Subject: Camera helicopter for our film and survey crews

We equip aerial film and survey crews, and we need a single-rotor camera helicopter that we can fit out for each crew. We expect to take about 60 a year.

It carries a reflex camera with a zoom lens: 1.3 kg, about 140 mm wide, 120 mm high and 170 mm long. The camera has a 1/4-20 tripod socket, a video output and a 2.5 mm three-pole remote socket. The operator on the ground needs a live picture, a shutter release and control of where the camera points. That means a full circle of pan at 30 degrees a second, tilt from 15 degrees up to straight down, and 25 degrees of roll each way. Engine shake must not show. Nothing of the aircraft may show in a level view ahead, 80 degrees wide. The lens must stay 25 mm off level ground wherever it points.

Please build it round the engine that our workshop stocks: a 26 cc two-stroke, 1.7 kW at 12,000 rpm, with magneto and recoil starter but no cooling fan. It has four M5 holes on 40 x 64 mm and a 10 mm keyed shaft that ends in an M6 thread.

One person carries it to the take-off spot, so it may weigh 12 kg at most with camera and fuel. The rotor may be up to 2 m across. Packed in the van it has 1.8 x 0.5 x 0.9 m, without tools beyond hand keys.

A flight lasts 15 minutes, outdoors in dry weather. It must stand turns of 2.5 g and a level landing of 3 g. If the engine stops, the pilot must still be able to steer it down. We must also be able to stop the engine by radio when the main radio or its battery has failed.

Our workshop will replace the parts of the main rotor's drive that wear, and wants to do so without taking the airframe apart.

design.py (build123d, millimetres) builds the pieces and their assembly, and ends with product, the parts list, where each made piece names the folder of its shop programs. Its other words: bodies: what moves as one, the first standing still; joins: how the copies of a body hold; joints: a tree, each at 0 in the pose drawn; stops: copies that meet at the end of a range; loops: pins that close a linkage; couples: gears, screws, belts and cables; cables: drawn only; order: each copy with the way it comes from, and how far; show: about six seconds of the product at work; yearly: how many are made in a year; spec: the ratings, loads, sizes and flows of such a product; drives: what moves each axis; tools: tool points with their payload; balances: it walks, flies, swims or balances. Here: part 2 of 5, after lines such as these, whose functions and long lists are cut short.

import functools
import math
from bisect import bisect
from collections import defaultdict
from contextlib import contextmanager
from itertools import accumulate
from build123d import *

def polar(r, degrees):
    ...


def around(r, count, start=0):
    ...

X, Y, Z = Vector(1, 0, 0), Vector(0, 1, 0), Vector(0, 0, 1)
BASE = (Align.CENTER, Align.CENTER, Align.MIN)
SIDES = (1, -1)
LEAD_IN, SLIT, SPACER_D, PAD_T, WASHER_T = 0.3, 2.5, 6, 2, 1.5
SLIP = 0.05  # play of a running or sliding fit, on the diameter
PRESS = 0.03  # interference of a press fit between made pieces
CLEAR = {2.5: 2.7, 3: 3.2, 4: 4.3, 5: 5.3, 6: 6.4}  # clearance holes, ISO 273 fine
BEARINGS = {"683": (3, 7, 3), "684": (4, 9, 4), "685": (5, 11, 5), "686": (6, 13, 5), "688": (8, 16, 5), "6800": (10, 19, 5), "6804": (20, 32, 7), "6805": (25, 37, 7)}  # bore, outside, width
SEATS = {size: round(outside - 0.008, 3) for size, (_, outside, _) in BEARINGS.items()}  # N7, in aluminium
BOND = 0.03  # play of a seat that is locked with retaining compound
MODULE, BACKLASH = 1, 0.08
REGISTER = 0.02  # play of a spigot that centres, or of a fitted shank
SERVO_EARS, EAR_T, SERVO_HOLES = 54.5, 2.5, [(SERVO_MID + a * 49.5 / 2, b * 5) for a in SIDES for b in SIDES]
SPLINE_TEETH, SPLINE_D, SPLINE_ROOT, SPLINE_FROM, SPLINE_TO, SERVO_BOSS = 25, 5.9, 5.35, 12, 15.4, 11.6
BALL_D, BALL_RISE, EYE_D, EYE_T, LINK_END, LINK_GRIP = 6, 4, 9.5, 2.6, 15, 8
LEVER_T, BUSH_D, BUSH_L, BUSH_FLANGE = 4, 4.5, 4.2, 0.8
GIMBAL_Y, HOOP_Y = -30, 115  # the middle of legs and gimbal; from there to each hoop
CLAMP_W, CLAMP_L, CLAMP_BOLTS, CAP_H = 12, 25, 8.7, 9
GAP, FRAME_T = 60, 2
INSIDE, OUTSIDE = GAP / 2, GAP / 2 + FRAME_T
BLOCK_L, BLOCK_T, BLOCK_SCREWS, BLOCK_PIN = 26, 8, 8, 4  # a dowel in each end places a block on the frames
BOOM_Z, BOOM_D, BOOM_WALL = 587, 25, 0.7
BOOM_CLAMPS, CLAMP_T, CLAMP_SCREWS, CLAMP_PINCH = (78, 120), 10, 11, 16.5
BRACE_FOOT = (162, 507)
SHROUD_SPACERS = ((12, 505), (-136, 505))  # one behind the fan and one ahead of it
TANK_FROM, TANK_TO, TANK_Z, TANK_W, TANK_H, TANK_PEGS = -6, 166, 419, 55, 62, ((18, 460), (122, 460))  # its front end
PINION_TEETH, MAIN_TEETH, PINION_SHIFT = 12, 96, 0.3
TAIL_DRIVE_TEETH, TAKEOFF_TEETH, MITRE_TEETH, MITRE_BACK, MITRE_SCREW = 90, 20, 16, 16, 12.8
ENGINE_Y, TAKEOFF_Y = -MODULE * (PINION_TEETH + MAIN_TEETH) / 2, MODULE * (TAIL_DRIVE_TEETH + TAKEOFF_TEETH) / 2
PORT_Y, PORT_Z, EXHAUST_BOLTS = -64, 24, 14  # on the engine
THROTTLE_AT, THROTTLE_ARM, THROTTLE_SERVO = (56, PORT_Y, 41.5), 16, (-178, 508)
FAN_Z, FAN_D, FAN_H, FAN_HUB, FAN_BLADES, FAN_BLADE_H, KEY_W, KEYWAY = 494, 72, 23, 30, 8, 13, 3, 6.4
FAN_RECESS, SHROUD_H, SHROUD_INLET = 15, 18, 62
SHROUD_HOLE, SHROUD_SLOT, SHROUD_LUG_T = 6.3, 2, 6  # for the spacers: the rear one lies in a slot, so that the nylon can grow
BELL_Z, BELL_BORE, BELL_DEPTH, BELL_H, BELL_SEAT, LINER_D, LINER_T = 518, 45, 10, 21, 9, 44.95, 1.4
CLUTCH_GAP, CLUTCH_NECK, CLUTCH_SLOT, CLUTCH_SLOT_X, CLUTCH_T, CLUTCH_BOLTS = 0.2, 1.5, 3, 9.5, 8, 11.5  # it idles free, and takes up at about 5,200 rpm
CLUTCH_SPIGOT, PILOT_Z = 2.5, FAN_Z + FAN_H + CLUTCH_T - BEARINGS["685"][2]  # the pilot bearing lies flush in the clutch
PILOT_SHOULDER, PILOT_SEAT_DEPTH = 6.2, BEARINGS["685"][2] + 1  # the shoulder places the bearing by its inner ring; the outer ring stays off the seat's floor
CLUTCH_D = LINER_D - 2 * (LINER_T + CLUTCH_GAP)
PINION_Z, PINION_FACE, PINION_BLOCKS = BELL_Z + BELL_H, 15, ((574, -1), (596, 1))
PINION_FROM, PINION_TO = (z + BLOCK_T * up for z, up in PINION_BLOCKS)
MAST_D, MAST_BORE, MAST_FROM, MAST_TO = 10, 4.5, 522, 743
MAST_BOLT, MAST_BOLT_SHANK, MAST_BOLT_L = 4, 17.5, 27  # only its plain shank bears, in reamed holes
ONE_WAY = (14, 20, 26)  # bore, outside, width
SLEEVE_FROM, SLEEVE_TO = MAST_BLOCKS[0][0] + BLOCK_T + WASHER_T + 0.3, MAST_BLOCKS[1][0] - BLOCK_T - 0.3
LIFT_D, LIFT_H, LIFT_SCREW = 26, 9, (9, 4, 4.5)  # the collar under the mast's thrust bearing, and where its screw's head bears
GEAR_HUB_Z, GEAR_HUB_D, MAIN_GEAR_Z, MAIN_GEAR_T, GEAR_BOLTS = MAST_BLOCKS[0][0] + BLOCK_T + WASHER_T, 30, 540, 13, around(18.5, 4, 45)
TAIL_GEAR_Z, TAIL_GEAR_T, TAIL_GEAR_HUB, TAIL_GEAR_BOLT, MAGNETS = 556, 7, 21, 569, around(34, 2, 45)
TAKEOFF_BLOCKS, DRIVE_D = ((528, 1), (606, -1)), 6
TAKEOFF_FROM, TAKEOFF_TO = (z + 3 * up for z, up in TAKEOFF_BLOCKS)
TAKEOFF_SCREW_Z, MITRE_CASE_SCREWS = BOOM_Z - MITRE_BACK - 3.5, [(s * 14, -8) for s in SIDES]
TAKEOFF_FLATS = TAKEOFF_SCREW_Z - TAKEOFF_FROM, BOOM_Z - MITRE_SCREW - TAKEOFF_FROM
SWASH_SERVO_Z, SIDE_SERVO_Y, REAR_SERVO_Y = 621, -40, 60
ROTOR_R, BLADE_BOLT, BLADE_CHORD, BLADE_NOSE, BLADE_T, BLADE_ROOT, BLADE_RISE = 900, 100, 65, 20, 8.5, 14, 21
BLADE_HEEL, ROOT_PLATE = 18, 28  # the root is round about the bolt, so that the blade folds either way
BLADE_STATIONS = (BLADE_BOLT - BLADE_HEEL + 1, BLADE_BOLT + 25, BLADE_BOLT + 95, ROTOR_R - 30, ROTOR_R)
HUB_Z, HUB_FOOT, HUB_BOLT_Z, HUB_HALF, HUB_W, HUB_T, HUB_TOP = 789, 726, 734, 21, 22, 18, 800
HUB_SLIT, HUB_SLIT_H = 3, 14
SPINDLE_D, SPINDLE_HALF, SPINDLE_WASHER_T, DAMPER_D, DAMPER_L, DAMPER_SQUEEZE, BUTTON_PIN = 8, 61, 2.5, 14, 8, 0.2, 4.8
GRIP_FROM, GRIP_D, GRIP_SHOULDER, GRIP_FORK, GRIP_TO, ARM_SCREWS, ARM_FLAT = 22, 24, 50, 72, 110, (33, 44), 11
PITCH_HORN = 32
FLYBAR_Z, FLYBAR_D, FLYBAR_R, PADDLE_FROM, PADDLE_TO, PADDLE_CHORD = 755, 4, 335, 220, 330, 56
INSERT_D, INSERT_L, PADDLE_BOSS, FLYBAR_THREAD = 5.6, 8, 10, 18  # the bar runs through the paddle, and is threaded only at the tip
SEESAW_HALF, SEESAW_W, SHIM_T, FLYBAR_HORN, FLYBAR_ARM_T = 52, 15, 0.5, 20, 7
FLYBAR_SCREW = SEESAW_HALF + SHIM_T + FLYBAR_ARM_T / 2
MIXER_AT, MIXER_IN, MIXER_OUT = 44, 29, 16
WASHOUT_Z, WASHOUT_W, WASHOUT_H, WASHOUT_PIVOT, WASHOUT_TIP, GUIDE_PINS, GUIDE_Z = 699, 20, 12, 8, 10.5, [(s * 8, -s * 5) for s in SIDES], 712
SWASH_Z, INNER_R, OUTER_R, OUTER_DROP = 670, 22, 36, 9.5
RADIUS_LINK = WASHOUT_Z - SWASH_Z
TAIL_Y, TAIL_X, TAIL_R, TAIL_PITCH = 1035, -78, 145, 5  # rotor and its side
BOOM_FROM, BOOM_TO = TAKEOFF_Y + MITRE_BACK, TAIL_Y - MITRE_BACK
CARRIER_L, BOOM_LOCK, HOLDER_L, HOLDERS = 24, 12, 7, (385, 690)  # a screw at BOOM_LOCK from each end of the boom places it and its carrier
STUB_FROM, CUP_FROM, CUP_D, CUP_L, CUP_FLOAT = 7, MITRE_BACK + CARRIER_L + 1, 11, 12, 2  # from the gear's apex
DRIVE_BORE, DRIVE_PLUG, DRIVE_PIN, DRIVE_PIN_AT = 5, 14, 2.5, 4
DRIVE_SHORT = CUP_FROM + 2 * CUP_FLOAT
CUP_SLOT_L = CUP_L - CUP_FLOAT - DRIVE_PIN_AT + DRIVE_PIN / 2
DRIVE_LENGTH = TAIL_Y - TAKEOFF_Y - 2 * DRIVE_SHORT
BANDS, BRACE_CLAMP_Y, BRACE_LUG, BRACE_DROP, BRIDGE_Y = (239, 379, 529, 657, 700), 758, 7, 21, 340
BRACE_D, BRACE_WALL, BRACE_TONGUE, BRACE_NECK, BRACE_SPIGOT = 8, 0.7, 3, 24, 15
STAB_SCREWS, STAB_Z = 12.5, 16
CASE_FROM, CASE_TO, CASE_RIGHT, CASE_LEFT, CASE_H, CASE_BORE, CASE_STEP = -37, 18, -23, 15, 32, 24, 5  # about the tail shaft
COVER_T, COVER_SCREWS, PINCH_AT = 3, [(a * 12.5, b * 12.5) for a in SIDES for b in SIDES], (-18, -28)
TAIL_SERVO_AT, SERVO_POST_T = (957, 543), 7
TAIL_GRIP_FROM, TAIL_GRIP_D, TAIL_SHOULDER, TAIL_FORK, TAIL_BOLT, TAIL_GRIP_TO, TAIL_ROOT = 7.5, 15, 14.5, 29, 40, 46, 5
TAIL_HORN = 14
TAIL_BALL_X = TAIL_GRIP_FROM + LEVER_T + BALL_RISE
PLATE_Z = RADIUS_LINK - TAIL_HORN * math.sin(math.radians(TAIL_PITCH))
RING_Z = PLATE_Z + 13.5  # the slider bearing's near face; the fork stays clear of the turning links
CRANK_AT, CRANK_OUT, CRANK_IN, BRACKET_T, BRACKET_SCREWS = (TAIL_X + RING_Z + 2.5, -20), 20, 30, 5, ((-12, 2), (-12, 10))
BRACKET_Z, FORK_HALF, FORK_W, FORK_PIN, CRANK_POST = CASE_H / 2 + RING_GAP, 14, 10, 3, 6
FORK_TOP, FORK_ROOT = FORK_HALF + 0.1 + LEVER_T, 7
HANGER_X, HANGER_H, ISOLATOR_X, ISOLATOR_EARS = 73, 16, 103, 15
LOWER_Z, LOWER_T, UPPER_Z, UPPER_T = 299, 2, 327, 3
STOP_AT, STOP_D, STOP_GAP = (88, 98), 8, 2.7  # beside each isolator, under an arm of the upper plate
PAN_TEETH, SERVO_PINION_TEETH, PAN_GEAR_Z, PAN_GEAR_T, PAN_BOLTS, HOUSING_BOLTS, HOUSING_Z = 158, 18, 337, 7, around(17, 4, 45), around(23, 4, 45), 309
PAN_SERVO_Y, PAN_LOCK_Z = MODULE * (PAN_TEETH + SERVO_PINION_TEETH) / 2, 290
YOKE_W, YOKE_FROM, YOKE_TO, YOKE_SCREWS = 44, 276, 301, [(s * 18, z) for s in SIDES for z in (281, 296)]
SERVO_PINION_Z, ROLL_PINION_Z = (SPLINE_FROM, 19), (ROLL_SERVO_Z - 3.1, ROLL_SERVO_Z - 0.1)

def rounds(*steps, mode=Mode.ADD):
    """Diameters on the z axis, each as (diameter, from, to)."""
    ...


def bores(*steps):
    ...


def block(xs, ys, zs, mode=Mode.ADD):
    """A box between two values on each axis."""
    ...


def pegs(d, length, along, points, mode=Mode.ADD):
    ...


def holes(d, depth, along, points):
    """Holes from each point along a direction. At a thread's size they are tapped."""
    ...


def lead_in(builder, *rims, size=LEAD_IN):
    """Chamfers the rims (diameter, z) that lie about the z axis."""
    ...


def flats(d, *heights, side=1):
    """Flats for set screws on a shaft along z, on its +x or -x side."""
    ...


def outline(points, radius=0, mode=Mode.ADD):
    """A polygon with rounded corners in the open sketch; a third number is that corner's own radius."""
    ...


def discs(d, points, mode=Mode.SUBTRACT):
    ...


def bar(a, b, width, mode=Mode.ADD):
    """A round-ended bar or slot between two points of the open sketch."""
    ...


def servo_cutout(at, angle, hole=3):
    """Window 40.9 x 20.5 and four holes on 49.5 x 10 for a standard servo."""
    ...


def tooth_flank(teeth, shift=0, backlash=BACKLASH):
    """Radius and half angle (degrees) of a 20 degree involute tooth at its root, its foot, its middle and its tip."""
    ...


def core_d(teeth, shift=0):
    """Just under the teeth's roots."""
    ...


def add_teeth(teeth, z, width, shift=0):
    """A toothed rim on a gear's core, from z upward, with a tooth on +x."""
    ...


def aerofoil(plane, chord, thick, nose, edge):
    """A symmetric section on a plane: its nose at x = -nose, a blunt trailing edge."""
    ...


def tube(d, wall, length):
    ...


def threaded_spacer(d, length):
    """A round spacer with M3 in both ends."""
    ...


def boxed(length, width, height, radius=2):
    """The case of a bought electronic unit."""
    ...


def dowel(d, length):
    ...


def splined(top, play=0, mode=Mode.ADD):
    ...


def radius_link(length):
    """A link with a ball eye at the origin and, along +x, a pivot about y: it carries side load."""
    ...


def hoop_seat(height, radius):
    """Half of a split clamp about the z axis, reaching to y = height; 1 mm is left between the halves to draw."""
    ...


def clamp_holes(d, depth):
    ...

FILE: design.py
def make_throttle():
    """Shaft and lever of the carburettor; the lever's top on z = 0."""
    with BuildPart() as p:
        with BuildSketch():
            bar((0, 0), (-THROTTLE_ARM, 0), 7)
            discs(2.5, [(-THROTTLE_ARM, 0)])
        extrude(amount=-LEVER_T + 0.2)
        rounds((5, PORT_Z - 8 - THROTTLE_AT[2], -1))
    return p.part


def make_silencer():
    """Its flange on the origin, facing +x; the can lies along y and blows outward at the rear, away from the camera and the leads."""
    with BuildPart() as p:
        pegs(46, 150, Y, [(-29, -26, 0)])
        fillet(p.edges().filter_by(GeomType.CIRCLE), 8)
        block((0, -54), (-20, 20), (-9, 9))
        pegs(14, 38, -X, [(-29, 105, 0)])
        holes(43, 94, Y, [(-29, 22, 0)])
        holes(16, 24, Y, [(-29, -1, -13)])
        holes(13, 34, -X, [(0, 0, 0)])
        holes(12, 38, -X, [(-29, 105, 0)])
        holes(CLEAR[5], 54, -X, [(0, s * EXHAUST_BOLTS, 0) for s in SIDES])
    return p.part


def make_fan():
    with BuildPart() as p:
        rounds((FAN_D, 0, 2), (FAN_HUB, 2, FAN_H))
        with BuildSketch(Plane.XY.offset(2)):
            for k in range(FAN_BLADES):
                bar(polar(23.5, 360 * k / FAN_BLADES), polar(34.5, 360 * k / FAN_BLADES - 14), 2.4)
        extrude(amount=FAN_BLADE_H)
        bores((10, 0, 11), (FAN_RECESS, 11, FAN_H))
        lead_in(p, (10, 0), (FAN_RECESS, FAN_H))
        block((0, KEYWAY), (-KEY_W / 2, KEY_W / 2), (0, 11), Mode.SUBTRACT)  # keyway
        holes(4, 12, -Z, [(0, s * CLUTCH_BOLTS, FAN_H) for s in SIDES])
    return p.part


def make_fan_shroud():
    """Open below, where the air leaves over the cylinder; its rim on z = 0. It hangs on two frame spacers, by a lug behind and by its walls in front."""
    (rear, level), front = ((y - ENGINE_Y, z - FAN_Z) for y, z in SHROUD_SPACERS)
    with BuildPart() as p:
        with BuildSketch(Plane.YZ):
            bar((FAN_D / 2, level), (rear, level), 2 * (SHROUD_H - level))
            bar((rear - SHROUD_SLOT / 2, level), (rear + SHROUD_SLOT / 2, level), SHROUD_HOLE, Mode.SUBTRACT)
        extrude(amount=SHROUD_LUG_T / 2, both=True)
        for wall, mode in ((0, Mode.ADD), (1.6, Mode.SUBTRACT)):
            with BuildSketch():
                Circle(FAN_D / 2 + 4 - wall)
                outline([(-INSIDE + 0.2 + wall, 0, 0), (-INSIDE + 0.2 + wall, -94 + wall, 8), (INSIDE - 0.2 - wall, -94 + wall, 8), (INSIDE - 0.2 - wall, 0, 0)])
            extrude(amount=SHROUD_H - wall, mode=mode)
        bores((SHROUD_INLET, 0, SHROUD_H))
        holes(SHROUD_HOLE, GAP, X, [(-INSIDE, *front)])
    return p.part


def make_clutch(stock=0):
    """Two slots leave two shoes on spring necks; at speed they swing out against the liner, and its drag presses them on.

    Its spigot centres it on the fan, and its seat takes the bearing for the pinion's pilot; stock is left on both to grind.
    """
    spigot, pilot_seat = FAN_RECESS - REGISTER + stock, BEARINGS["685"][1] + BOND - stock
    slot_end = math.sqrt((CLUTCH_D / 2 - CLUTCH_NECK - CLUTCH_SLOT / 2) ** 2 - CLUTCH_SLOT_X ** 2)
    with BuildPart() as p:
        with BuildSketch():
            Circle(CLUTCH_D / 2)
            for s in SIDES:
                bar((s * CLUTCH_SLOT_X, s * 24), (s * CLUTCH_SLOT_X, -s * slot_end), CLUTCH_SLOT, Mode.SUBTRACT)
            discs(CLEAR[4], [(0, s * CLUTCH_BOLTS) for s in SIDES])
        extrude(amount=CLUTCH_T)
        rounds((spigot, -CLUTCH_SPIGOT, 0))
        bores((9, -CLUTCH_SPIGOT, CLUTCH_T), (pilot_seat, CLUTCH_T - PILOT_SEAT_DEPTH, CLUTCH_T))
        lead_in(p, (spigot, -CLUTCH_SPIGOT), (pilot_seat, CLUTCH_T), size=LEAD_IN + stock / 2)
    return p.part


def make_clutch_bell():
    web = BELL_DEPTH + 3
    with BuildPart() as p:
        rounds((BELL_BORE + 5, 0, web), (16, web, BELL_H))
        bores((BELL_BORE, 0, BELL_DEPTH), (8, BELL_DEPTH, BELL_H), (BELL_SEAT, BELL_H - 2.5, BELL_H))
        lead_in(p, (BELL_BORE, 0), (BELL_BORE + 5, web), (BELL_SEAT, BELL_H))
        holes(7, 3, Z, [(*polar(15, a), BELL_DEPTH) for a in (-30, 30, 150, 210)])  # vents
        holes(8.2, BELL_H - BELL_DEPTH, Z, [(0, s * CLUTCH_BOLTS, BELL_DEPTH) for s in SIDES])  # the way out for the clutch's screws
    return p.part


def make_clutch_liner():
    return tube(LINER_D, LINER_T, BELL_DEPTH)  # friction laminate


def make_pinion():
    seat_z, top, tip = PINION_FROM - PINION_Z, PINION_TO - PINION_Z, PILOT_Z - PINION_Z
    pilot_d, _, pilot_l = BEARINGS["685"]
    with BuildPart() as p:
        rounds((core_d(PINION_TEETH, PINION_SHIFT), 0, PINION_FACE))
        rounds((BELL_SEAT - REGISTER, -2, 0), (6.2, -4, -2), (8, BELL_DEPTH - BELL_H, -4))  # the bell's register, and M8 with its relief: the drive tightens the bell
        rounds((pilot_d, tip, tip + pilot_l), (PILOT_SHOULDER, tip + pilot_l, BELL_DEPTH - BELL_H))  # the pilot, which runs in the clutch, and its bearing's shoulder
        rounds((9.6, PINION_FACE, seat_z - 6), (12, seat_z - 6, seat_z), (MAST_D, seat_z, top))  # run-out for the hob, shoulder, journal
        lead_in(p, (pilot_d, tip), (8, BELL_DEPTH - BELL_H), (MAST_D, top))
        bores((4, top - 11, top))
        add_teeth(PINION_TEETH, 0, PINION_FACE, PINION_SHIFT)
    return p.part


def make_pull_pin():
    """The dowel of the pinion's blocks; its head stands off the frame, so that it can be drawn outward."""
    with BuildPart() as p:
        rounds((BLOCK_PIN + PRESS, -1.5, 8), (7, -3.5, -1.5))
        lead_in(p, (BLOCK_PIN + PRESS, 8), size=0.4)
    return p.part


def make_pinion_washer():
    return tube(12.5, (12.5 - CLEAR[4]) / 2, WASHER_T)


def make_mast():
    with BuildPart() as p:
        rounds((MAST_D, 0, MAST_TO - MAST_FROM))
        lead_in(p, (MAST_D, 0), (MAST_D, MAST_TO - MAST_FROM), size=0.5)
        bores((MAST_BORE, 0, MAST_TO - MAST_FROM))
        holes(MAST_BOLT, MAST_D, Y, [(0, -MAST_D / 2, z - MAST_FROM) for z in (TAIL_GEAR_BOLT, HUB_BOLT_Z)])
    return p.part


def make_mast_collar():
    with BuildPart() as p:
        rounds((12.6, 0, 0.5), (18, 0.5, 7))
        bores((MAST_D + SLIP, 0, 7))
        lead_in(p, (MAST_D + SLIP, 0), (18, 7))
        holes(3, 9, X, [(0, 0, 3.8)])
    return p.part


def make_lift_collar():
    """Clamped on the mast, it takes the rotor's lift to the thrust bearing."""
    x, y, z = LIFT_SCREW
    with BuildPart() as p:
        rounds((LIFT_D, 0, LIFT_H))
        lead_in(p, (LIFT_D, 0), (LIFT_D, LIFT_H))
        bores((MAST_D, 0, LIFT_H))
        block((0, LIFT_D), (-SLIT / 2, SLIT / 2), (0, LIFT_H), Mode.SUBTRACT)
        holes(CLEAR[3], y, Y, [(x, 0, z)])
        holes(6.5, LIFT_D / 2, Y, [LIFT_SCREW])
        holes(3, LIFT_D / 2, -Y, [(x, 0, z)])
    return p.part


def make_hub_washer():
    """It lies on the lower bearing's inner ring, and carries the main gear while that freewheels."""
    with BuildPart() as p:
        rounds((12.6, 0, 0.5), (22, 0.5, WASHER_T))
        bores((MAST_D + SLIP, 0, WASHER_T))
    return p.part


def make_freewheel_sleeve(stock=0):
    """The hard race of the roller clutch; stock is left on both diameters to grind. The cross bolt takes its torque to the mast, and its top stays clear of the middle bearing, which so is spared the lift."""
    d, length = ONE_WAY[0] + stock, SLEEVE_TO - SLEEVE_FROM
    with BuildPart() as p:
        rounds((d, 0, length))
        lead_in(p, (d, 0), (d, length), size=0.8 + stock / 2)
        bores((MAST_D + BOND - stock, 0, length))
        holes(MAST_BOLT, d, Y, [(0, -d / 2, TAIL_GEAR_BOLT - SLEEVE_FROM)])
    return p.part


def make_gear_hub():
    face, (_, outside, top) = MAIN_GEAR_Z - GEAR_HUB_Z, ONE_WAY
    with BuildPart() as p:
        rounds((GEAR_HUB_D, 0, top), (44, face - 5, face))
        bores((outside - PRESS, 0, top))  # R6, for a drawn cup in light metal
        lead_in(p, (outside - PRESS, top), (GEAR_HUB_D, top))
        holes(3, 5, -Z, [(x, y, face) for x, y in GEAR_BOLTS])
    return p.part


def make_one_way_bearing():
    bore, outside, width = ONE_WAY
    return tube(outside, (outside - bore) / 2, width)


def make_main_gear():
    with BuildPart() as p:
        rounds((core_d(MAIN_TEETH, -PINION_SHIFT), 0, MAIN_GEAR_T))
        bores((GEAR_HUB_D + SLIP, 0, MAIN_GEAR_T), (84, 5, MAIN_GEAR_T))
        holes(CLEAR[3], 5, Z, GEAR_BOLTS)
        holes(15, 5, Z, around(32, 6))
        add_teeth(MAIN_TEETH, 0, MAIN_GEAR_T, -PINION_SHIFT)
    return p.part


def make_tail_drive_gear():
    top = SLEEVE_TO - 1.5 - TAIL_GEAR_Z
    with BuildPart() as p:
        rounds((core_d(TAIL_DRIVE_TEETH), 0, TAIL_GEAR_T))
        rounds((TAIL_GEAR_HUB, 0, top))
        bores((ONE_WAY[0] + SLIP, 0, top))
        lead_in(p, (ONE_WAY[0] + SLIP, 0))
        holes(16, TAIL_GEAR_T, Z, around(28, 4))
        holes(3.9, 2, -Z, [(x, y, TAIL_GEAR_T) for x, y in MAGNETS])
        holes(MAST_BOLT, TAIL_GEAR_HUB, Y, [(0, -TAIL_GEAR_HUB / 2, TAIL_GEAR_BOLT - TAIL_GEAR_Z)])
        add_teeth(TAIL_DRIVE_TEETH, 0, TAIL_GEAR_T)
    return p.part


def make_magnet():
    with BuildPart() as p:
        rounds((4, 0, 2))
    return p.part


def make_takeoff_shaft():
    with BuildPart() as p:
        rounds((DRIVE_D, 0, TAKEOFF_TO - TAKEOFF_FROM))
        lead_in(p, (DRIVE_D, 0), (DRIVE_D, TAKEOFF_TO - TAKEOFF_FROM))
        flats(DRIVE_D, *TAKEOFF_FLATS)
    return p.part


def make_takeoff_spacer():
    """Between the lower bearing and the pinion."""
    return tube(8, (8 - DRIVE_D - 0.1) / 2, TAIL_GEAR_Z - 1 - TAKEOFF_FROM - 5)


def make_takeoff_pinion():
    top = BOOM_Z - MITRE_BACK - TAIL_GEAR_Z + 1
    with BuildPart() as p:
        rounds((core_d(TAKEOFF_TEETH), 0, TAIL_GEAR_T + 2))
        rounds((15, 0, top))
        bores((DRIVE_D + SLIP, 0, top))
        lead_in(p, (DRIVE_D + SLIP, 0))
        holes(3, 8, X, [(0, 0, TAKEOFF_SCREW_Z - TAIL_GEAR_Z + 1)])
        add_teeth(TAKEOFF_TEETH, 0, TAIL_GEAR_T + 2)
    return p.part


def make_mitre_gear():
    """Stock mitre gear: its apex on the origin, its hub toward +z, a tooth on +x."""
    r, cone = MODULE * MITRE_TEETH / 2, MODULE * MITRE_TEETH / math.sqrt(2)
    flank = [(math.tan(math.radians(45) + math.atan((q - cone) / cone)), a * math.sqrt(2)) for q, a in tooth_flank(MITRE_TEETH * math.sqrt(2), backlash=0.2)]
    rim = [polar(t, 360 * k / MITRE_TEETH + s * a) for k in range(MITRE_TEETH) for s in (-1, 1) for t, a in flank[::-s]]
    with BuildPart() as p:
        loft([Face(Wire.make_polygon([(x * z, y * z, z) for x, y in rim])) for z in (4.5, 10)], ruled=True)
        with BuildSketch(Plane.XZ):  # toe and back cone
            outline([(0, 6.4), (4.8, 6.4), (6.7, 4.5), (r + 3.5, 4.5), (r - 2, 10), (0, 10)])
        revolve(axis=Axis.Z, mode=Mode.INTERSECT)
        rounds((13, 9, MITRE_BACK - 0.5), (8, 9, MITRE_BACK))
        bores((DRIVE_D, 0, MITRE_BACK))
        holes(3, 7, X, [(0, 0, MITRE_SCREW)])
    return p.part


def make_fuel_tank():
    """500 ml, on four pegs; the neck at the rear takes the stopper."""
    with BuildPart() as p:
        for wall, mode in ((0, Mode.ADD), (1.2, Mode.SUBTRACT)):
            with BuildSketch(Plane.XZ.offset(-TANK_FROM - wall)):
                with Locations((0, TANK_H / 2)):
                    RectangleRounded(TANK_W - 2 * wall, TANK_H - 2 * wall, 12 - wall)
            extrude(amount=-(TANK_TO - TANK_FROM - 2 * wall), mode=mode)
        for s in SIDES:
            pegs(14, INSIDE - TANK_W / 2 + 0.2, X * s, [(s * (TANK_W / 2 - 0.3), y, z - TANK_Z) for y, z in TANK_PEGS])
            pegs(8, 4, X * s, [(s * (INSIDE - 1), y, z - TANK_Z) for y, z in TANK_PEGS])
        pegs(26, 14, Y, [(0, TANK_TO - 1, TANK_H / 2)])
        holes(21, 16, Y, [(0, TANK_TO - 2, TANK_H / 2)])
    return p.part


def make_tank_stopper():
    """With feed, fill and vent tubes."""
    with BuildPart() as p:
        rounds((21, -10, 0), (26, 0, 3))
        pegs(3.2, 28, Z, [(x, y, -15) for x, y in around(6, 3, 90)])
        holes(2.2, 28, Z, [(x, y, -15) for x, y in around(6, 3, 90)])
    return p.part


def make_hall_sensor():
    return boxed(8, 14, 7, 1)


# ---------------------------------------------------------------- swashplate and rotor head


def make_swash_ball():
    with BuildPart() as p:
        Sphere(8)
        Box(20, 20, 10, mode=Mode.INTERSECT)
        bores((MAST_D + SLIP, -5, 5))
    return p.part


def make_swash_ball_race():
    with BuildPart() as p:
        rounds((19, -3, 3))
        Sphere(8 + SLIP, mode=Mode.SUBTRACT)
    return p.part


def make_swash_inner():
    """Centred on the ball: four arms above, the bearing's seat below."""
    with BuildPart() as p:
        with BuildSketch(Plane.XY.offset(-3)) as star:
            Circle(14.5)
            for turn in (0, 90):
                Rectangle(2 * INNER_R, 7, rotation=turn)
            fillet([v for v in star.vertices() if Vector(v).length < 15 and min(abs(v.X), abs(v.Y)) > 1], 3.5)
        extrude(amount=7)
        rounds((28, -4, -3), (25 - BOND, -11, -4))
        bores((17.5, -11, 4), (19 - PRESS, -3, 4))
        lead_in(p, (19 - PRESS, 4), (25 - BOND, -11))
        for x, y in around(INNER_R, 4):
            holes(2.5, 7, -Vector(x, y), [(x, y, 0)])
    return p.part


def make_swash_outer():
    """Three arms at 120 degrees, one on +x; z = 0 is the ball's centre."""
    with BuildPart() as p:
        rounds((42, -13, -4))
        with BuildSketch(Plane.XY.offset(-13)) as star:
            Circle(21)
            with PolarLocations(OUTER_R / 2, 3):
                Rectangle(OUTER_R, 8)
            fillet([v for v in star.vertices() if Vector(v).length < 22], 5)
        extrude(amount=7)
        bores((34, -13, -4), (37 + BOND, -11, -4))
        lead_in(p, (37 + BOND, -4))
        for x, y in around(OUTER_R, 3):
            holes(2.5, 7, -Vector(x, y), [(x, y, -OUTER_DROP)])
    return p.part


def make_radius_link():
    return radius_link(RADIUS_LINK)


def make_swash_arm():
    """The rear link, which also keeps the outer ring from turning."""
    return radius_link(SWASH_Z - OUTER_DROP - SWASH_SERVO_Z)


def make_washout_base():
    with BuildPart() as p:
        with BuildSketch():
            RectangleRounded(26, WASHOUT_W, 2)
            discs(2.1, GUIDE_PINS)
        extrude(amount=WASHOUT_H / 2, both=True)
        bores((MAST_D + 0.1, -WASHOUT_H / 2, WASHOUT_H / 2))
        lead_in(p, (MAST_D + 0.1, WASHOUT_H / 2))
        for s in SIDES:
            holes(2.5, 8, Y * -s, [(s * WASHOUT_PIVOT, s * WASHOUT_W / 2, 0)])
    return p.part


def make_washout_arm():
    """As it lies on the base's +y side: the radius link at +x, the flybar link at -x."""
    face, link, tip, near = WASHOUT_W / 2 + 0.1, INNER_R + BALL_RISE, -FLYBAR_HORN - BALL_RISE, BUSH_L / 2
    with BuildPart() as p:
        with BuildSketch():
            outline([(link + 3.5, near, 0.5), (link + 3.5, near + 5, 1), (16, face + LEVER_T), (-14, face + LEVER_T), (-18.5, WASHOUT_TIP), (tip - 3.5, WASHOUT_TIP, 0.5),
                     (tip - 3.5, WASHOUT_TIP - LEVER_T, 0.5), (-17, WASHOUT_TIP - LEVER_T, 1), (-13, face), (14.5, face), (link - 4, near, 0.5)], 2)
        extrude(amount=3.5, both=True)
        holes(BUSH_D, 20, Y, [(WASHOUT_PIVOT, 0, 0)])
        holes(2.5, 20, Y, [(link, 0, 0), (tip, 0, 0)])
    return p.part


def make_guide_collar():
    with BuildPart() as p:
        rounds((24, 0, 6))
        bores((MAST_D + SLIP, 0, 6))
        lead_in(p, (MAST_D + SLIP, 0), (24, 0), (24, 6))
        holes(2, 6, Z, GUIDE_PINS)
        holes(3, 12, Y, [(0, 0, 3)])
    return p.part


def make_guide_pin():
    return dowel(2, 24)


def make_rotor_hub():
    """z = 0 is the spindle's axis. The mast ends on the floor of its bore, and the mast bolt draws the slit foot shut on it."""
    foot, bar_z, top = HUB_FOOT - HUB_Z, FLYBAR_Z - HUB_Z, HUB_TOP - HUB_Z
    with BuildPart() as p:
        with BuildSketch(Plane.XZ):
            outline([(-9, foot, 1), (9, foot, 1), (9, bar_z - 19), (HUB_W / 2, bar_z - 14), (HUB_W / 2, -top), (HUB_HALF, -top, 1), (HUB_HALF, top, 1),
                     (-HUB_HALF, top, 1), (-HUB_HALF, -top, 1), (-HUB_W / 2, -top), (-HUB_W / 2, bar_z - 14), (-9, bar_z - 19)], 3.5)
            with Locations((0, bar_z + 1)):
                RectangleRounded(SEESAW_W + 2 * SHIM_T, 22, 2.5, mode=Mode.SUBTRACT)
        extrude(amount=HUB_T / 2, both=True)
        holes(SPINDLE_D + 2, 2 * HUB_HALF, X, [(-HUB_HALF, 0, 0)])
        for s in SIDES:
            holes(DAMPER_D, DAMPER_L, X * -s, [(s * HUB_HALF, 0, 0)])
        holes(SEATS["683"], HUB_W, X, [(-HUB_W / 2, 0, bar_z)])
        bores((MAST_D, foot, MAST_TO - HUB_Z), (3, 0, top))
        lead_in(p, (MAST_D, foot))
        block((-HUB_W, HUB_W), (-HUB_SLIT / 2, HUB_SLIT / 2), (foot, foot + HUB_SLIT_H), Mode.SUBTRACT)
        holes(2, top, Z, [(BUTTON_PIN, 0, 0)])
        holes(MAST_BOLT, HUB_T, Y, [(0, -HUB_T / 2, HUB_BOLT_Z - HUB_Z)])
    return p.part


def make_head_button():
    """The disc on which a palm slows the rotor; a pin keeps it from undoing its screw."""
    with BuildPart() as p:
        rounds((14, 0, 3), (30, 3, 5.5))
        lead_in(p, (30, 5.5), size=1)
        bores((CLEAR[3], 0, 5.5), (6.2, 3.5, 5.5))
        holes(2.1, 5.5, Z, [(BUTTON_PIN, 0, 0)])
    return p.part


def make_button_pin():
    return dowel(2, 8)


def make_spindle():
    half = SPINDLE_HALF
    with BuildPart() as p:
        rounds((SPINDLE_D, -half, half))
        lead_in(p, (SPINDLE_D, -half), (SPINDLE_D, half))
        bores((5, -half, 16 - half), (5, half - 16, half))
    return p.part


def make_damper():
    """Rubber, squeezed between hub and spindle: the rotor teeters on the pair."""
    with BuildPart() as p:
        rounds((DAMPER_D + DAMPER_SQUEEZE, 0, DAMPER_L))
        bores((SPINDLE_D - DAMPER_SQUEEZE, 0, DAMPER_L))
        lead_in(p, (DAMPER_D + DAMPER_SQUEEZE, 0), (SPINDLE_D - DAMPER_SQUEEZE, DAMPER_L), size=0.5)
    return p.part


def make_spindle_shim():
    return tube(10.5, 1.2, GRIP_FROM - HUB_HALF)


def make_thrust_washer():
    return tube(15.8, 1.9, 1)


def make_spindle_washer():
    return tube(13, (13 - CLEAR[5]) / 2, SPINDLE_WASHER_T)

def make_blade_grip():
    """Drawn along z, from the mast; the blade bolt lies along x, the pitch arm on +y."""
    with BuildPart() as p:
        rounds((GRIP_D, GRIP_FROM, GRIP_TO))
        lead_in(p, (GRIP_D, GRIP_FROM), size=0.5)
        lead_in(p, (GRIP_D, GRIP_TO), size=2.5)
        bores((13, GRIP_FROM, GRIP_TO), (SEATS["688"], GRIP_FROM, GRIP_FROM + 5), (SEATS["688"], GRIP_SHOULDER, GRIP_TO), (16.4, GRIP_SHOULDER + 6, GRIP_TO))
        lead_in(p, (SEATS["688"], GRIP_FROM))
        block((-BLADE_ROOT / 2, BLADE_ROOT / 2), (-GRIP_D, GRIP_D), (GRIP_FORK, GRIP_TO), Mode.SUBTRACT)
        block((-GRIP_D, GRIP_D), (ARM_FLAT, GRIP_D), (GRIP_FROM, ARM_SCREWS[1] + 6), Mode.SUBTRACT)
        holes(3, ARM_FLAT, Y, [(0, 0, z) for z in ARM_SCREWS])
        holes(CLEAR[5], GRIP_D, X, [(-GRIP_D / 2, 0, BLADE_BOLT)])
    return p.part


def make_pitch_arm():
    """x along the blade, y toward its trailing edge."""
    with BuildPart() as p:
        with BuildSketch():
            outline([(GRIP_FROM, ARM_FLAT, 0.5), (ARM_SCREWS[1] + 5, ARM_FLAT, 0.5), (ARM_SCREWS[1] + 5, ARM_FLAT + 4), (GRIP_FROM + 7, ARM_FLAT + 4, 2),
                     (GRIP_FROM + 5, PITCH_HORN - 4, 5), (GRIP_FROM + 5, PITCH_HORN + 3.5), (GRIP_FROM, PITCH_HORN + 3.5, 0.5)], 1.5)
        extrude(amount=3.5, both=True)
        holes(CLEAR[3], 4, Y, [(x, ARM_FLAT, 0) for x in ARM_SCREWS])
        holes(2.5, 5, X, [(GRIP_FROM, PITCH_HORN, 0)])
    return p.part


def blade_rise(x):
    return BLADE_RISE * max(x - BLADE_STATIONS[1], 0) / (ROTOR_R - BLADE_STATIONS[1])


def make_main_blade():
    """Stock 800 mm carbon blade, along x from the mast, its nose toward -y."""
    root, section, tip = (34, 11, 16, 7), (BLADE_CHORD, BLADE_T, BLADE_NOSE, 1.6), (BLADE_CHORD - 14, BLADE_T - 2, BLADE_NOSE - 12, 1.6)
    with BuildPart() as p:
        loft([aerofoil(Plane((x, 0, blade_rise(x)), x_dir=Y, z_dir=X), *sizes) for x, sizes in zip(BLADE_STATIONS, (root, root, section, section, tip))], ruled=True)
        with BuildSketch():
            outline([(0, -BLADE_CHORD), (BLADE_BOLT, -BLADE_CHORD), (BLADE_BOLT, BLADE_CHORD), (0, BLADE_CHORD)])
            discs(2 * BLADE_HEEL + 0.4, [(BLADE_BOLT, 0)])
        extrude(amount=BLADE_ROOT, both=True, mode=Mode.SUBTRACT)
        pegs(ROOT_PLATE, BLADE_ROOT - 0.1, Z, [(BLADE_BOLT, 0, 0.05 - BLADE_ROOT / 2)])
        holes(5.1, BLADE_ROOT, Z, [(BLADE_BOLT, 0, -BLADE_ROOT / 2)])  # its bush
    return p.part


def make_seesaw():
    """Along y, pivoting about x."""
    with BuildPart() as p:
        with BuildSketch():
            RectangleRounded(SEESAW_W, 2 * SEESAW_HALF, 1)
            for s in SIDES:
                bar((0, s * 18), (0, s * 29), 9, Mode.SUBTRACT)
        extrude(amount=6, both=True)
        holes(FLYBAR_D + 0.6, 2 * SEESAW_HALF, Y, [(0, -SEESAW_HALF, 0)])
        for s in SIDES:
            holes(SEATS["684"], 4, Y * -s, [(0, s * SEESAW_HALF, 0)])
            holes(3, SEESAW_W / 2, X * -s, [(s * SEESAW_W / 2, 0, 0)])
            holes(2.5, SEESAW_W / 2, X * -s, [(s * SEESAW_W / 2, s * MIXER_AT, 0)])
    return p.part


def make_seesaw_shim():
    return tube(4.3, 0.6, SHIM_T)


def make_flybar_shim():
    return tube(5.6, 0.75, SHIM_T)


def make_flybar():
    with BuildPart() as p:
        rounds((FLYBAR_D, -FLYBAR_R, FLYBAR_R))
        lead_in(p, (FLYBAR_D, -FLYBAR_R), (FLYBAR_D, FLYBAR_R), size=0.5)
        for s in SIDES:
            flats(FLYBAR_D, s * FLYBAR_SCREW, side=s)
    return p.part


def make_flybar_arm():
    """It sits on the flybar's -y end and reaches round the hub to +x."""
    near = -SEESAW_HALF - SHIM_T
    far = near - FLYBAR_ARM_T
    with BuildPart() as p:
        with BuildSketch():
            outline([(-6.5, far, 1), (FLYBAR_HORN, far, 10), (FLYBAR_HORN, 4, 1), (FLYBAR_HORN - 5, 4, 1), (FLYBAR_HORN - 5, near, 5), (-6.5, near, 1)])
        extrude(amount=3.5, both=True)
        holes(FLYBAR_D + SLIP, FLYBAR_ARM_T, Y, [(0, far, 0)])
        holes(3, 6.5, X, [(-6.5, (near + far) / 2, 0)])
        holes(2.5, 5, -X, [(FLYBAR_HORN, 0, 0)])
    return p.part


def make_paddle():
    """Along z, its nose toward -x. The insert goes in at the tip, so that the paddle's pull seats it; the rear is hollow."""
    span = PADDLE_TO - PADDLE_FROM
    with BuildPart() as p:
        with BuildSketch():
            add(aerofoil(Plane.XY, PADDLE_CHORD, 8, 15, 1.2))
            outline([(6, -2.6), (25, -0.9), (25, 0.9), (6, 2.6)], 0.6, Mode.SUBTRACT)
        extrude(amount=span, dir=Z)
        rounds((PADDLE_BOSS, span - 2 * INSERT_L, span))
        with Locations((0, 0, span - 2 * INSERT_L - 10)):
            Cone(2, PADDLE_BOSS / 2, 10, align=BASE)
        bores((INSERT_D - 2 * PRESS, span - INSERT_L, span), (FLYBAR_D + 0.2, 0, span))
    return p.part


def make_paddle_insert():
    return tube(INSERT_D, (INSERT_D - FLYBAR_D) / 2, INSERT_L)


def make_mixer():
    with BuildPart() as p:
        with BuildSketch():
            Circle(4.5)
            bar((-MIXER_IN, 0), (0, 0), 6.5)
            discs(2.5, [(-MIXER_IN, 0), (-MIXER_OUT, 0)])
            discs(BUSH_D, [(0, 0)])
        extrude(amount=LEVER_T)
    return p.part


# ---------------------------------------------------------------- boom and tail


def make_boom():
    length = BOOM_TO - BOOM_FROM
    with BuildPart() as p:
        add(tube(BOOM_D, BOOM_WALL, length))
        holes(3.1, BOOM_D, X, [(0, 0, z) for z in (BOOM_LOCK, length - BOOM_LOCK)])
    return p.part


def make_drive_shaft():
    """It floats between the two gear stubs, so that the boom can grow with heat."""
    with BuildPart() as p:
        add(tube(DRIVE_D - SLIP, (DRIVE_D - SLIP - DRIVE_BORE) / 2, DRIVE_LENGTH))
        holes(DRIVE_PIN, DRIVE_D, X, [(-DRIVE_D / 2, 0, z) for z in (DRIVE_PIN_AT, DRIVE_LENGTH - DRIVE_PIN_AT)])
    return p.part


def make_shaft_plug():
    """Bonded into each end of the drive tube; the drive pin goes through both."""
    with BuildPart() as p:
        add(dowel(DRIVE_BORE - 0.1, DRIVE_PLUG))
        holes(DRIVE_PIN, DRIVE_D, X, [(-DRIVE_D / 2, 0, DRIVE_PIN_AT)])
    return p.part


def make_gear_stub(stock=0):
    """Along z from its gear's apex. The drive tube's end slides in the cup, and its pin in the slot; stock is left on the journal to grind."""
    end = CUP_FROM + CUP_L
    with BuildPart() as p:
        rounds((DRIVE_D + stock, STUB_FROM, CUP_FROM - 1), (8, CUP_FROM - 1, CUP_FROM), (CUP_D, CUP_FROM, end))
        bores((DRIVE_D + SLIP, DRIVE_SHORT - CUP_FLOAT, end))
        lead_in(p, (DRIVE_D + stock, STUB_FROM), size=LEAD_IN + stock / 2)
        lead_in(p, (DRIVE_D + SLIP, end))
        block((-CUP_D, CUP_D), (-(DRIVE_PIN + SLIP) / 2, (DRIVE_PIN + SLIP) / 2), (end - CUP_SLOT_L, end), Mode.SUBTRACT)
        flats(DRIVE_D, MITRE_SCREW)
    return p.part


def make_shaft_carrier():
    """It holds a gear stub's two bearings in an end of the boom, and takes the locking screw."""
    d, width = BOOM_D - 2 * BOOM_WALL - 0.1, BEARINGS["686"][2]
    with BuildPart() as p:
        rounds((d, 0, CARRIER_L))
        bores((11, 0, CARRIER_L), (SEATS["686"], 0, width), (SEATS["686"], CARRIER_L - width, CARRIER_L))
        lead_in(p, *((size, z) for size in (d, SEATS["686"]) for z in (0, CARRIER_L)))
        holes(3, d, X, [(0, 0, BOOM_LOCK)])
    return p.part


def make_bearing_holder():
    """Rubber, pushed along the boom with the drive tube; its seat opens at z = 0."""
    d, (_, outside, width) = BOOM_D - 2 * BOOM_WALL + 0.3, BEARINGS["686"]
    with BuildPart() as p:
        rounds((d, -HOLDER_L, 0))
        bores((11, -HOLDER_L, 0), (outside - 0.2, -width, 0))
        lead_in(p, (d, -HOLDER_L), (d, 0), size=1)
    return p.part


def make_cable_tie():
    with BuildPart() as p:
        with BuildSketch():
            discs(BOOM_D + 2.8, [(0, 0)], Mode.ADD)
            outline([(-4, -10), (-4, -BOOM_D / 2 - 8), (4, -BOOM_D / 2 - 8), (4, -10)], 1)
            discs(BOOM_D, [(0, 0)])
            discs(4, [(0, -BOOM_D / 2 - 1.8)])  # room for the servo's lead
        extrude(amount=2.4, both=True)
    return p.part


def make_brace_clamp():
    """Flat on top for the stabiliser; the bolt through the lugs takes both braces."""
    with BuildPart() as p:
        with BuildSketch():
            outline([(-16, STAB_Z, 1), (-16, -7, 10), (-BRACE_LUG, -15, 3), (-BRACE_LUG, -BRACE_DROP - 5), (BRACE_LUG, -BRACE_DROP - 5), (BRACE_LUG, -15, 3), (16, -7, 10), (16, STAB_Z, 1)], 1)
            discs(BOOM_D, [(0, 0)])
            with Locations((0, -20)):
                Rectangle(SLIT, 20, mode=Mode.SUBTRACT)
        extrude(amount=CLAMP_T / 2, both=True)
        holes(CLEAR[3], 2 * BRACE_LUG, X, [(-BRACE_LUG, -BRACE_DROP, 0)])
        holes(3, 7, -Y, [(s * STAB_SCREWS, STAB_Z, 0) for s in SIDES])
    return p.part


def make_stabiliser():
    with BuildPart() as p:
        with BuildSketch():
            outline([(0, -22, 25), (82, 62), (82, 92), (0, 28, 25), (-82, 92), (-82, 62)], 4)
            for s in SIDES:
                outline([(s * 24, 14), (s * 74, 65), (s * 74, 76), (s * 24, 36)], 2, Mode.SUBTRACT)
            discs(CLEAR[3], [(s * STAB_SCREWS, 0) for s in SIDES])
        extrude(amount=FRAME_T)
    return p.part


BRACE_ENDS = Vector(OUTSIDE + BRACE_TONGUE / 2, *BRACE_FOOT), Vector(BRACE_LUG + BRACE_TONGUE / 2, BRACE_CLAMP_Y, BOOM_Z - BRACE_DROP)
BRACE_SPAN = (BRACE_ENDS[1] - BRACE_ENDS[0]).length
BRACE_SKEW = math.degrees(math.asin((BRACE_ENDS[0].X - BRACE_ENDS[1].X) / BRACE_SPAN))


def make_boom_brace():
    return tube(BRACE_D, BRACE_WALL, BRACE_SPAN - 2 * BRACE_NECK)


def make_brace_end():
    """Its tongue is milled askew, so that it lies flat on the frame or the clamp."""
    spigot = BRACE_D - 2 * BRACE_WALL - 0.1
    with BuildPart() as p:
        rounds((BRACE_D, -4.5, BRACE_NECK), (spigot, BRACE_NECK, BRACE_NECK + BRACE_SPIGOT))
        lead_in(p, (BRACE_D, -4.5), (spigot, BRACE_NECK + BRACE_SPIGOT))
        with Locations(Rot(Y=-BRACE_SKEW)):
            with Locations(*[(s * (BRACE_TONGUE / 2 + 3), 0, 0) for s in SIDES]):
                Box(6, 12, 26, mode=Mode.SUBTRACT)
            Cylinder(CLEAR[3] / 2, 12, rotation=(0, 90, 0), mode=Mode.SUBTRACT)
    return p.part


def brace_at(y):
    return BRACE_ENDS[0] + (BRACE_ENDS[1] - BRACE_ENDS[0]) * ((y - BRACE_ENDS[0].Y) / (BRACE_ENDS[1].Y - BRACE_ENDS[0].Y))


def make_brace_bridge():
    """It ties the two braces together; y runs along them."""
    half = brace_at(BRIDGE_Y).X
    with BuildPart() as p:
        with BuildSketch(Plane.XY.offset(1)):
            outline([(-half - 6, -22), (0, -10, 30), (half + 6, -22), (half + 5, 22), (0, 10, 30), (-half - 5, 22)], 3)
        extrude(amount=5.5)
        for s in SIDES:
            along = Vector(*polar(1, 90 + s * BRACE_SKEW))
            holes(BRACE_D + 0.1, 60, along, [X * s * half - along * 30])
    return p.part


def make_servo_post():
    """A slit ring on the boom; a pair carries the tail servo."""
    foot = TAIL_SERVO_AT[1] + EAR_T - BOOM_Z
    with BuildPart() as p:
        with BuildSketch() as s:
            Circle(BOOM_D / 2 + 3)
            outline([(-9, 0, 0), (-9, foot), (9, foot), (9, 0, 0)], 0.5)
            fillet([v for v in s.vertices() if abs(abs(v.X) - 9) < 0.01 and -15 < v.Y < -10], 4)
            discs(BOOM_D, [(0, 0)])
            with Locations((0, foot)):
                Rectangle(SLIT, -2 * foot, mode=Mode.SUBTRACT)
        extrude(amount=SERVO_POST_T / 2, both=True)
        holes(3, 9, Y, [(s * 5, foot, 0) for s in SIDES])
        holes(CLEAR[3], 9, X, [(0, -19, 0)])
        holes(3, 9, -X, [(0, -19, 0)])
    return p.part


def make_tail_case():
    """About the tail shaft, which lies along x; the boom comes in from -y."""
    with BuildPart() as p:
        with BuildSketch(Plane.YZ.offset(CASE_RIGHT)):
            outline([(CASE_FROM, -CASE_H / 2, 1), (CASE_TO, -CASE_H / 2), (CASE_TO, CASE_H / 2), (CASE_FROM, CASE_H / 2, 1)], 4)
        extrude(amount=CASE_LEFT - CASE_RIGHT)
        block((CASE_RIGHT, CASE_RIGHT + CASE_STEP), (1 - MITRE_BACK, CASE_TO), (-CASE_H, CASE_H), Mode.SUBTRACT)
        pegs(18, CASE_STEP, X, [(CASE_RIGHT, 0, 0)])  # the bearing's boss
        for d, to in ((CASE_BORE, -MITRE_BACK), (SEATS["686"], -MITRE_BACK - 5), (11, CASE_RIGHT)):
            holes(d, CASE_LEFT - to, -X, [(CASE_LEFT, 0, 0)])
        for d, to in ((BOOM_D, -MITRE_BACK), (19, 0)):
            holes(d, to - CASE_FROM, Y, [(0, CASE_FROM, 0)])
        with BuildSketch(Plane.YZ.offset(CASE_RIGHT)):
            bar((CASE_FROM - 2, 0), (-MITRE_BACK - 3, 0), 3.5)  # the slit of the clamp
        extrude(amount=12, mode=Mode.SUBTRACT)
        holes(CLEAR[3], CASE_H / 2, Z, [(*PINCH_AT, 0)])
        holes(3, CASE_H / 2, -Z, [(*PINCH_AT, 0)])
        holes(CLEAR[3], CASE_H / 2, Z, [(0, -MITRE_BACK - BOOM_LOCK, 0)])
        holes(3, 9, -X, [(CASE_LEFT, y, z) for y, z in COVER_SCREWS])
        holes(3, CASE_H / 2, Z, [(x, y, -CASE_H / 2) for x, y in BRACKET_SCREWS])
    return p.part


def make_tail_cover():
    with BuildPart() as p:
        with BuildSketch():
            RectangleRounded(2 * CASE_TO, CASE_H, 4)
            discs(CLEAR[3], COVER_SCREWS)
        extrude(amount=-COVER_T)
        rounds((CASE_BORE - SLIP, 0, 5))
        bores((11, -1.5, 5), (SEATS["686"], 0, 5))
        lead_in(p, (CASE_BORE - SLIP, 5), (SEATS["686"], 5))
    return p.part


def make_fin():
    """Drawn flat about the tail shaft: x aft, y up."""
    with BuildPart() as p:
        with BuildSketch():
            outline([(-44, 4, 12), (18, 47), (55, 47), (26, -3, 20), (32, -27, 20), (101, -180), (62, -180), (-28, -30, 10), (-44, -24)], 3)
            for window in ([(-8, 20), (21, 41), (44, 41), (31, 20)], [(-16, -29), (23, -29), (51, -90), (21, -90)], [(25, -98), (55, -98), (89, -173), (69, -173)]):
                outline(window, 2.5, Mode.SUBTRACT)
            discs(CLEAR[3], COVER_SCREWS)
        extrude(amount=FRAME_T)
    return p.part


def make_tail_shaft():
    end = TAIL_X - 6
    with BuildPart() as p:
        rounds((DRIVE_D, end, CASE_LEFT))
        lead_in(p, (DRIVE_D, end), (DRIVE_D, CASE_LEFT))
        bores((3, end, end + 9))  # a screw and washer keep the hub on
        flats(DRIVE_D, TAIL_X, -MITRE_SCREW)
    return p.part


def make_tail_spacer():
    """Between the mitre gear and the cover's bearing."""
    return tube(7.6, (7.6 - DRIVE_D - 0.1) / 2, CASE_LEFT - 5 + 6.4)


def make_tail_hub():
    """Its two stub axles lie along z, the shaft along x."""
    end = TAIL_SHOULDER + 9.5
    with BuildPart() as p:
        rounds((12, -6.5, 6.5), (6.8, -TAIL_GRIP_FROM, TAIL_GRIP_FROM), (5, -end, end))
        lead_in(p, (5, -end), (5, end), size=0.2)
        bores((3, -end, 10 - end), (3, end - 10, end))
        holes(DRIVE_D + SLIP, 12, X, [(-6, 0, 0)])
        holes(3, 6, Y, [(0, 0, 0)])
    return p.part


def make_tail_grip():
    """In one with its pitch horn, on +y."""
    with BuildPart() as p:
        rounds((TAIL_GRIP_D, TAIL_GRIP_FROM, TAIL_GRIP_TO))
        with BuildSketch(Plane.XY.offset(TAIL_GRIP_FROM)) as horn:
            Circle(TAIL_GRIP_D / 2)
            bar((0, 0), (0, TAIL_HORN), 6.5)
            fillet([v for v in horn.vertices() if 6 < v.Y < 7], 3)
            discs(2.5, [(0, TAIL_HORN)])
        extrude(amount=LEVER_T)
        bores((9, TAIL_GRIP_FROM, TAIL_GRIP_TO), (SEATS["685"], TAIL_GRIP_FROM, TAIL_GRIP_FROM + 5), (SEATS["685"], TAIL_SHOULDER, TAIL_GRIP_TO), (11.6, TAIL_SHOULDER + 5.5, TAIL_GRIP_TO))
        lead_in(p, (SEATS["685"], TAIL_GRIP_FROM), (TAIL_GRIP_D, TAIL_GRIP_TO))
        block((-TAIL_ROOT / 2, TAIL_ROOT / 2), (-10, 10), (TAIL_FORK, TAIL_GRIP_TO), Mode.SUBTRACT)
        holes(CLEAR[3], TAIL_GRIP_D, X, [(-TAIL_GRIP_D / 2, 0, TAIL_BOLT)])
    return p.part


def make_tail_thrust_washer():
    return tube(10.8, 1.5, 0.5)


def make_tail_washer():
    return tube(8, (8 - CLEAR[3]) / 2, 1)


def make_tail_blade():
    """Stock 105 mm carbon blade with a bushed root."""
    across = lambda x: Plane((x, 0, 0), x_dir=Y, z_dir=X)
    with BuildPart() as p:
        with BuildSketch():
            outline([(TAIL_BOLT - 8, -8, 6), (TAIL_BOLT + 12, -8, 0), (TAIL_BOLT + 12, 9, 0), (TAIL_BOLT - 8, 9, 6)])
        extrude(amount=TAIL_ROOT / 2 - 0.05, both=True)
        loft([aerofoil(across(TAIL_BOLT + 10), 20, 4, 9, 1.5), aerofoil(across(TAIL_BOLT + 30), 29, 4, 9, 1), aerofoil(across(TAIL_R), 26, 3, 8, 1)], ruled=True)
        holes(CLEAR[3], TAIL_ROOT, Z, [(TAIL_BOLT, 0, -TAIL_ROOT / 2)])
    return p.part


def make_pitch_sleeve():
    with BuildPart() as p:
        rounds((8, PLATE_Z - 3.5, RING_Z + 5), (10.4, RING_Z + 5, RING_Z + 6))
        bores((DRIVE_D + SLIP, 0, RING_Z + 6))
        lead_in(p, (8, PLATE_Z - 3.5), size=0.2)
    return p.part


def make_pitch_plate():
    face = TAIL_HORN * math.cos(math.radians(TAIL_PITCH)) - BUSH_L / 2
    with BuildPart() as p:
        with BuildSketch():
            half = [(TAIL_BALL_X + 3.5, face - 6, 1), (TAIL_BALL_X + 3.5, face, 1), (8, face, 4), (-8, 5, 5)]
            outline([(s * x, s * y, r) for s in SIDES for x, y, r in half])
        extrude(amount=3.5, both=True)
        rounds((10.4, 3.5, RING_Z - PLATE_Z))
        bores((8 - PRESS, -3.5, RING_Z - PLATE_Z))
        for s in SIDES:
            holes(2.5, 12, Y * -s, [(s * TAIL_BALL_X, s * face, 0)])
    return p.part


def make_slider_ring():
    """Its two pins, on y, ride in the bell crank's fork, whose arms lie on its flats and keep it from turning."""
    with BuildPart() as p:
        with BuildSketch(Plane.XY.offset(-1)) as body:
            Circle(10)
            RectangleRounded(12, 2 * FORK_HALF, 1)
            fillet([v for v in body.vertices() if 7 < abs(v.Y) < 9], 3)
        extrude(amount=7)
        bores((14, -1, 6), (16 + BOND, 0, 6))
        lead_in(p, (16 + BOND, 6))
        holes(FORK_PIN, 2 * FORK_HALF, Y, [(0, -FORK_HALF, 2.5)])
    return p.part


def make_crank_post():
    return threaded_spacer(CRANK_POST - SLIP, BRACKET_Z + FORK_TOP + 0.1)


def make_crank_bracket():
    with BuildPart() as p:
        with BuildSketch() as plan:
            bar(CRANK_AT, BRACKET_SCREWS[0], FORK_W)
            bar(*BRACKET_SCREWS, FORK_W)
            fillet(plan.vertices().sort_by_distance(Vector(BRACKET_SCREWS[0]) + Vector(-FORK_W / 2, 2))[0], 5)
            discs(CLEAR[3], [*BRACKET_SCREWS, CRANK_AT])
        extrude(amount=-BRACKET_T)
    return p.part


def make_bell_crank():
    """About its post, z = 0 level with the tail shaft. The fork pushes the slider from above and below, so that it can't cock; the lever lies under the case."""
    half, foot = FORK_W / 2, 0.1 - BRACKET_Z
    with BuildPart() as p:
        with BuildSketch(Plane.XY.offset(foot)):
            outline([(-half, -half, 4), (half, -half, 4), (half, CRANK_OUT + half), (-half, CRANK_OUT + half)], 1.5)
        extrude(amount=FORK_TOP - foot)
        with BuildSketch(Plane.XY.offset(foot)):
            outline([(0, -half, 0), (CRANK_IN + 3.5, -3.2), (CRANK_IN + 3.5, 3.2), (half, half, 5.5), (half, CRANK_OUT, 0), (0, CRANK_OUT, 0)], 3)
            discs(2.5, [(CRANK_IN, 0)])
        extrude(amount=LEVER_T)
        block((-half, half), (FORK_ROOT, 2 * CRANK_OUT), (-FORK_HALF - 0.1, FORK_HALF + 0.1), Mode.SUBTRACT)
        block((-(FORK_PIN + SLIP) / 2, (FORK_PIN + SLIP) / 2), (CRANK_OUT - FORK_PIN / 2 - 0.5, 2 * CRANK_OUT), (foot, FORK_TOP), Mode.SUBTRACT)
        bores((CRANK_POST, foot, FORK_TOP))
    return p.part


# ---------------------------------------------------------------- gimbal

CORNERS = [(a, b) for a in SIDES for b in SIDES]
ISOLATOR_STOPS = [(a * STOP_AT[0], b * STOP_AT[1]) for a, b in CORNERS]


def make_hanger():
    with BuildPart() as p:
        with BuildSketch():
            hoop_seat(HANGER_H, 1.5)
        extrude(amount=CLAMP_W / 2, both=True)
        clamp_holes(3, HANGER_H)
        holes(4, HANGER_H, Y, [(0, 0, 0)])
    return p.part


def make_hanger_bush():
    with BuildPart() as p:
        rounds((10, 0, 15))
        lead_in(p, (10, 15), size=1)
        bores((4, 0, 15))
    return p.part


def make_lower_plate():
    with BuildPart() as p:
        with BuildSketch():
            RectangleRounded(2 * ISOLATOR_X + 16, 2 * HOOP_Y + 16, 8)
            RectangleRounded(2 * ISOLATOR_X - 12, 2 * HOOP_Y - 20, 44, mode=Mode.SUBTRACT)
            discs(CLEAR[3], ISOLATOR_STOPS)
            discs(CLEAR[4], [(a * x, b * HOOP_Y) for a, b in CORNERS for x in (HANGER_X, ISOLATOR_X)])
        extrude(amount=LOWER_T)
    return p.part


def make_isolator_cup():
    """Its flange's top on z = 0."""
    with BuildPart() as p:
        with BuildSketch():
            outline([(-ISOLATOR_EARS - 8, 0), (0, -16, 12), (ISOLATOR_EARS + 8, 0), (0, 16, 12)], 4)
            discs(3, [(s * ISOLATOR_EARS, 0) for s in SIDES])
        extrude(amount=-3.5)
        rounds((23, -15, 0))
        lead_in(p, (23, -15), size=2.5)
        bores((18, -15, -2))
    return p.part


def make_isolator_core():
    low = LOWER_Z + LOWER_T - UPPER_Z
    with BuildPart() as p:
        rounds((18, -14.5, -5), (7, low, -14.5))
        bores((4, low, low + 9))
    return p.part


def make_isolator_stop():
    """It stands on the lower plate, and meets the upper one before the isolator is overloaded."""
    length = UPPER_Z - LOWER_Z - LOWER_T - STOP_GAP
    with BuildPart() as p:
        rounds((STOP_D, 0, length))
        lead_in(p, (STOP_D, length))
        bores((3, 0, 10))
    return p.part


def make_upper_plate():
    with BuildPart() as p:
        with BuildSketch():
            Circle(46)
            for a, b in CORNERS:
                bar((0, 0), (a * ISOLATOR_X, b * HOOP_Y), 20)
                bar((a * (ISOLATOR_X - ISOLATOR_EARS), b * HOOP_Y), (a * (ISOLATOR_X + ISOLATOR_EARS), b * HOOP_Y), 11)
            outline([(-84, PAN_SERVO_Y - 17), (84, PAN_SERVO_Y - 17), (84, PAN_SERVO_Y + 15), (-84, PAN_SERVO_Y + 15)], 14)
            discs(36.2, [(0, 0)])
            discs(CLEAR[3], [*HOUSING_BOLTS, *((a * (ISOLATOR_X + s * ISOLATOR_EARS), b * HOOP_Y) for a, b in CORNERS for s in SIDES)])
            servo_cutout((0, PAN_SERVO_Y), 0)
        extrude(amount=UPPER_T)
    return p.part


def make_pan_housing():
    under, top = UPPER_Z - HOUSING_Z, UPPER_Z + UPPER_T - HOUSING_Z
    with BuildPart() as p:
        rounds((38, 0, under - 5), (54, under - 5, under), (36, under, top))
        bores((29, 0, top), (SEATS["6804"], 0, 7), (SEATS["6804"], top - 7, top))
        lead_in(p, (SEATS["6804"], 0), (SEATS["6804"], top))
        holes(3, 5, -Z, [(x, y, under) for x, y in HOUSING_BOLTS])
    return p.part


def make_pan_shaft():
    """Hollow for the leads; z = 0 is the gear's face."""
    low, shoulder = YOKE_FROM + 6 - PAN_GEAR_Z, UPPER_Z + UPPER_T - PAN_GEAR_Z
    with BuildPart() as p:
        rounds((20, low, PAN_GEAR_T - 1), (23.5, shoulder, -4), (42, -4, 0))
        bores((12, low, PAN_GEAR_T))
        lead_in(p, (20, low), (12, low), (12, PAN_GEAR_T - 1), size=0.5)
        holes(3, 4, -Z, PAN_BOLTS)
        holes(4, 20, X, [(-10, 0, PAN_LOCK_Z - PAN_GEAR_Z)])
    return p.part


def make_pan_gear():
    with BuildPart() as p:
        rounds((core_d(PAN_TEETH), 0, PAN_GEAR_T))
        bores((20 + SLIP, 0, PAN_GEAR_T))
        holes(CLEAR[3], PAN_GEAR_T, Z, PAN_BOLTS)
        holes(40, PAN_GEAR_T, Z, around(49, 6))
        add_teeth(PAN_TEETH, 0, PAN_GEAR_T)
    return p.part


def spline_gear(teeth, low, top):
    """A gear in a servo's coordinates, broached for its spline and held by the horn screw."""
    with BuildPart() as p:
        rounds((core_d(teeth), low, top))
        rounds((11, SPLINE_FROM, top))
        bores((SPLINE_ROOT + SLIP, 0, top))
        splined(top, SLIP, Mode.SUBTRACT)
        add_teeth(teeth, low, top - low)
    return p.part


def make_servo_pinion():
    return spline_gear(SERVO_PINION_TEETH, *SERVO_PINION_Z)
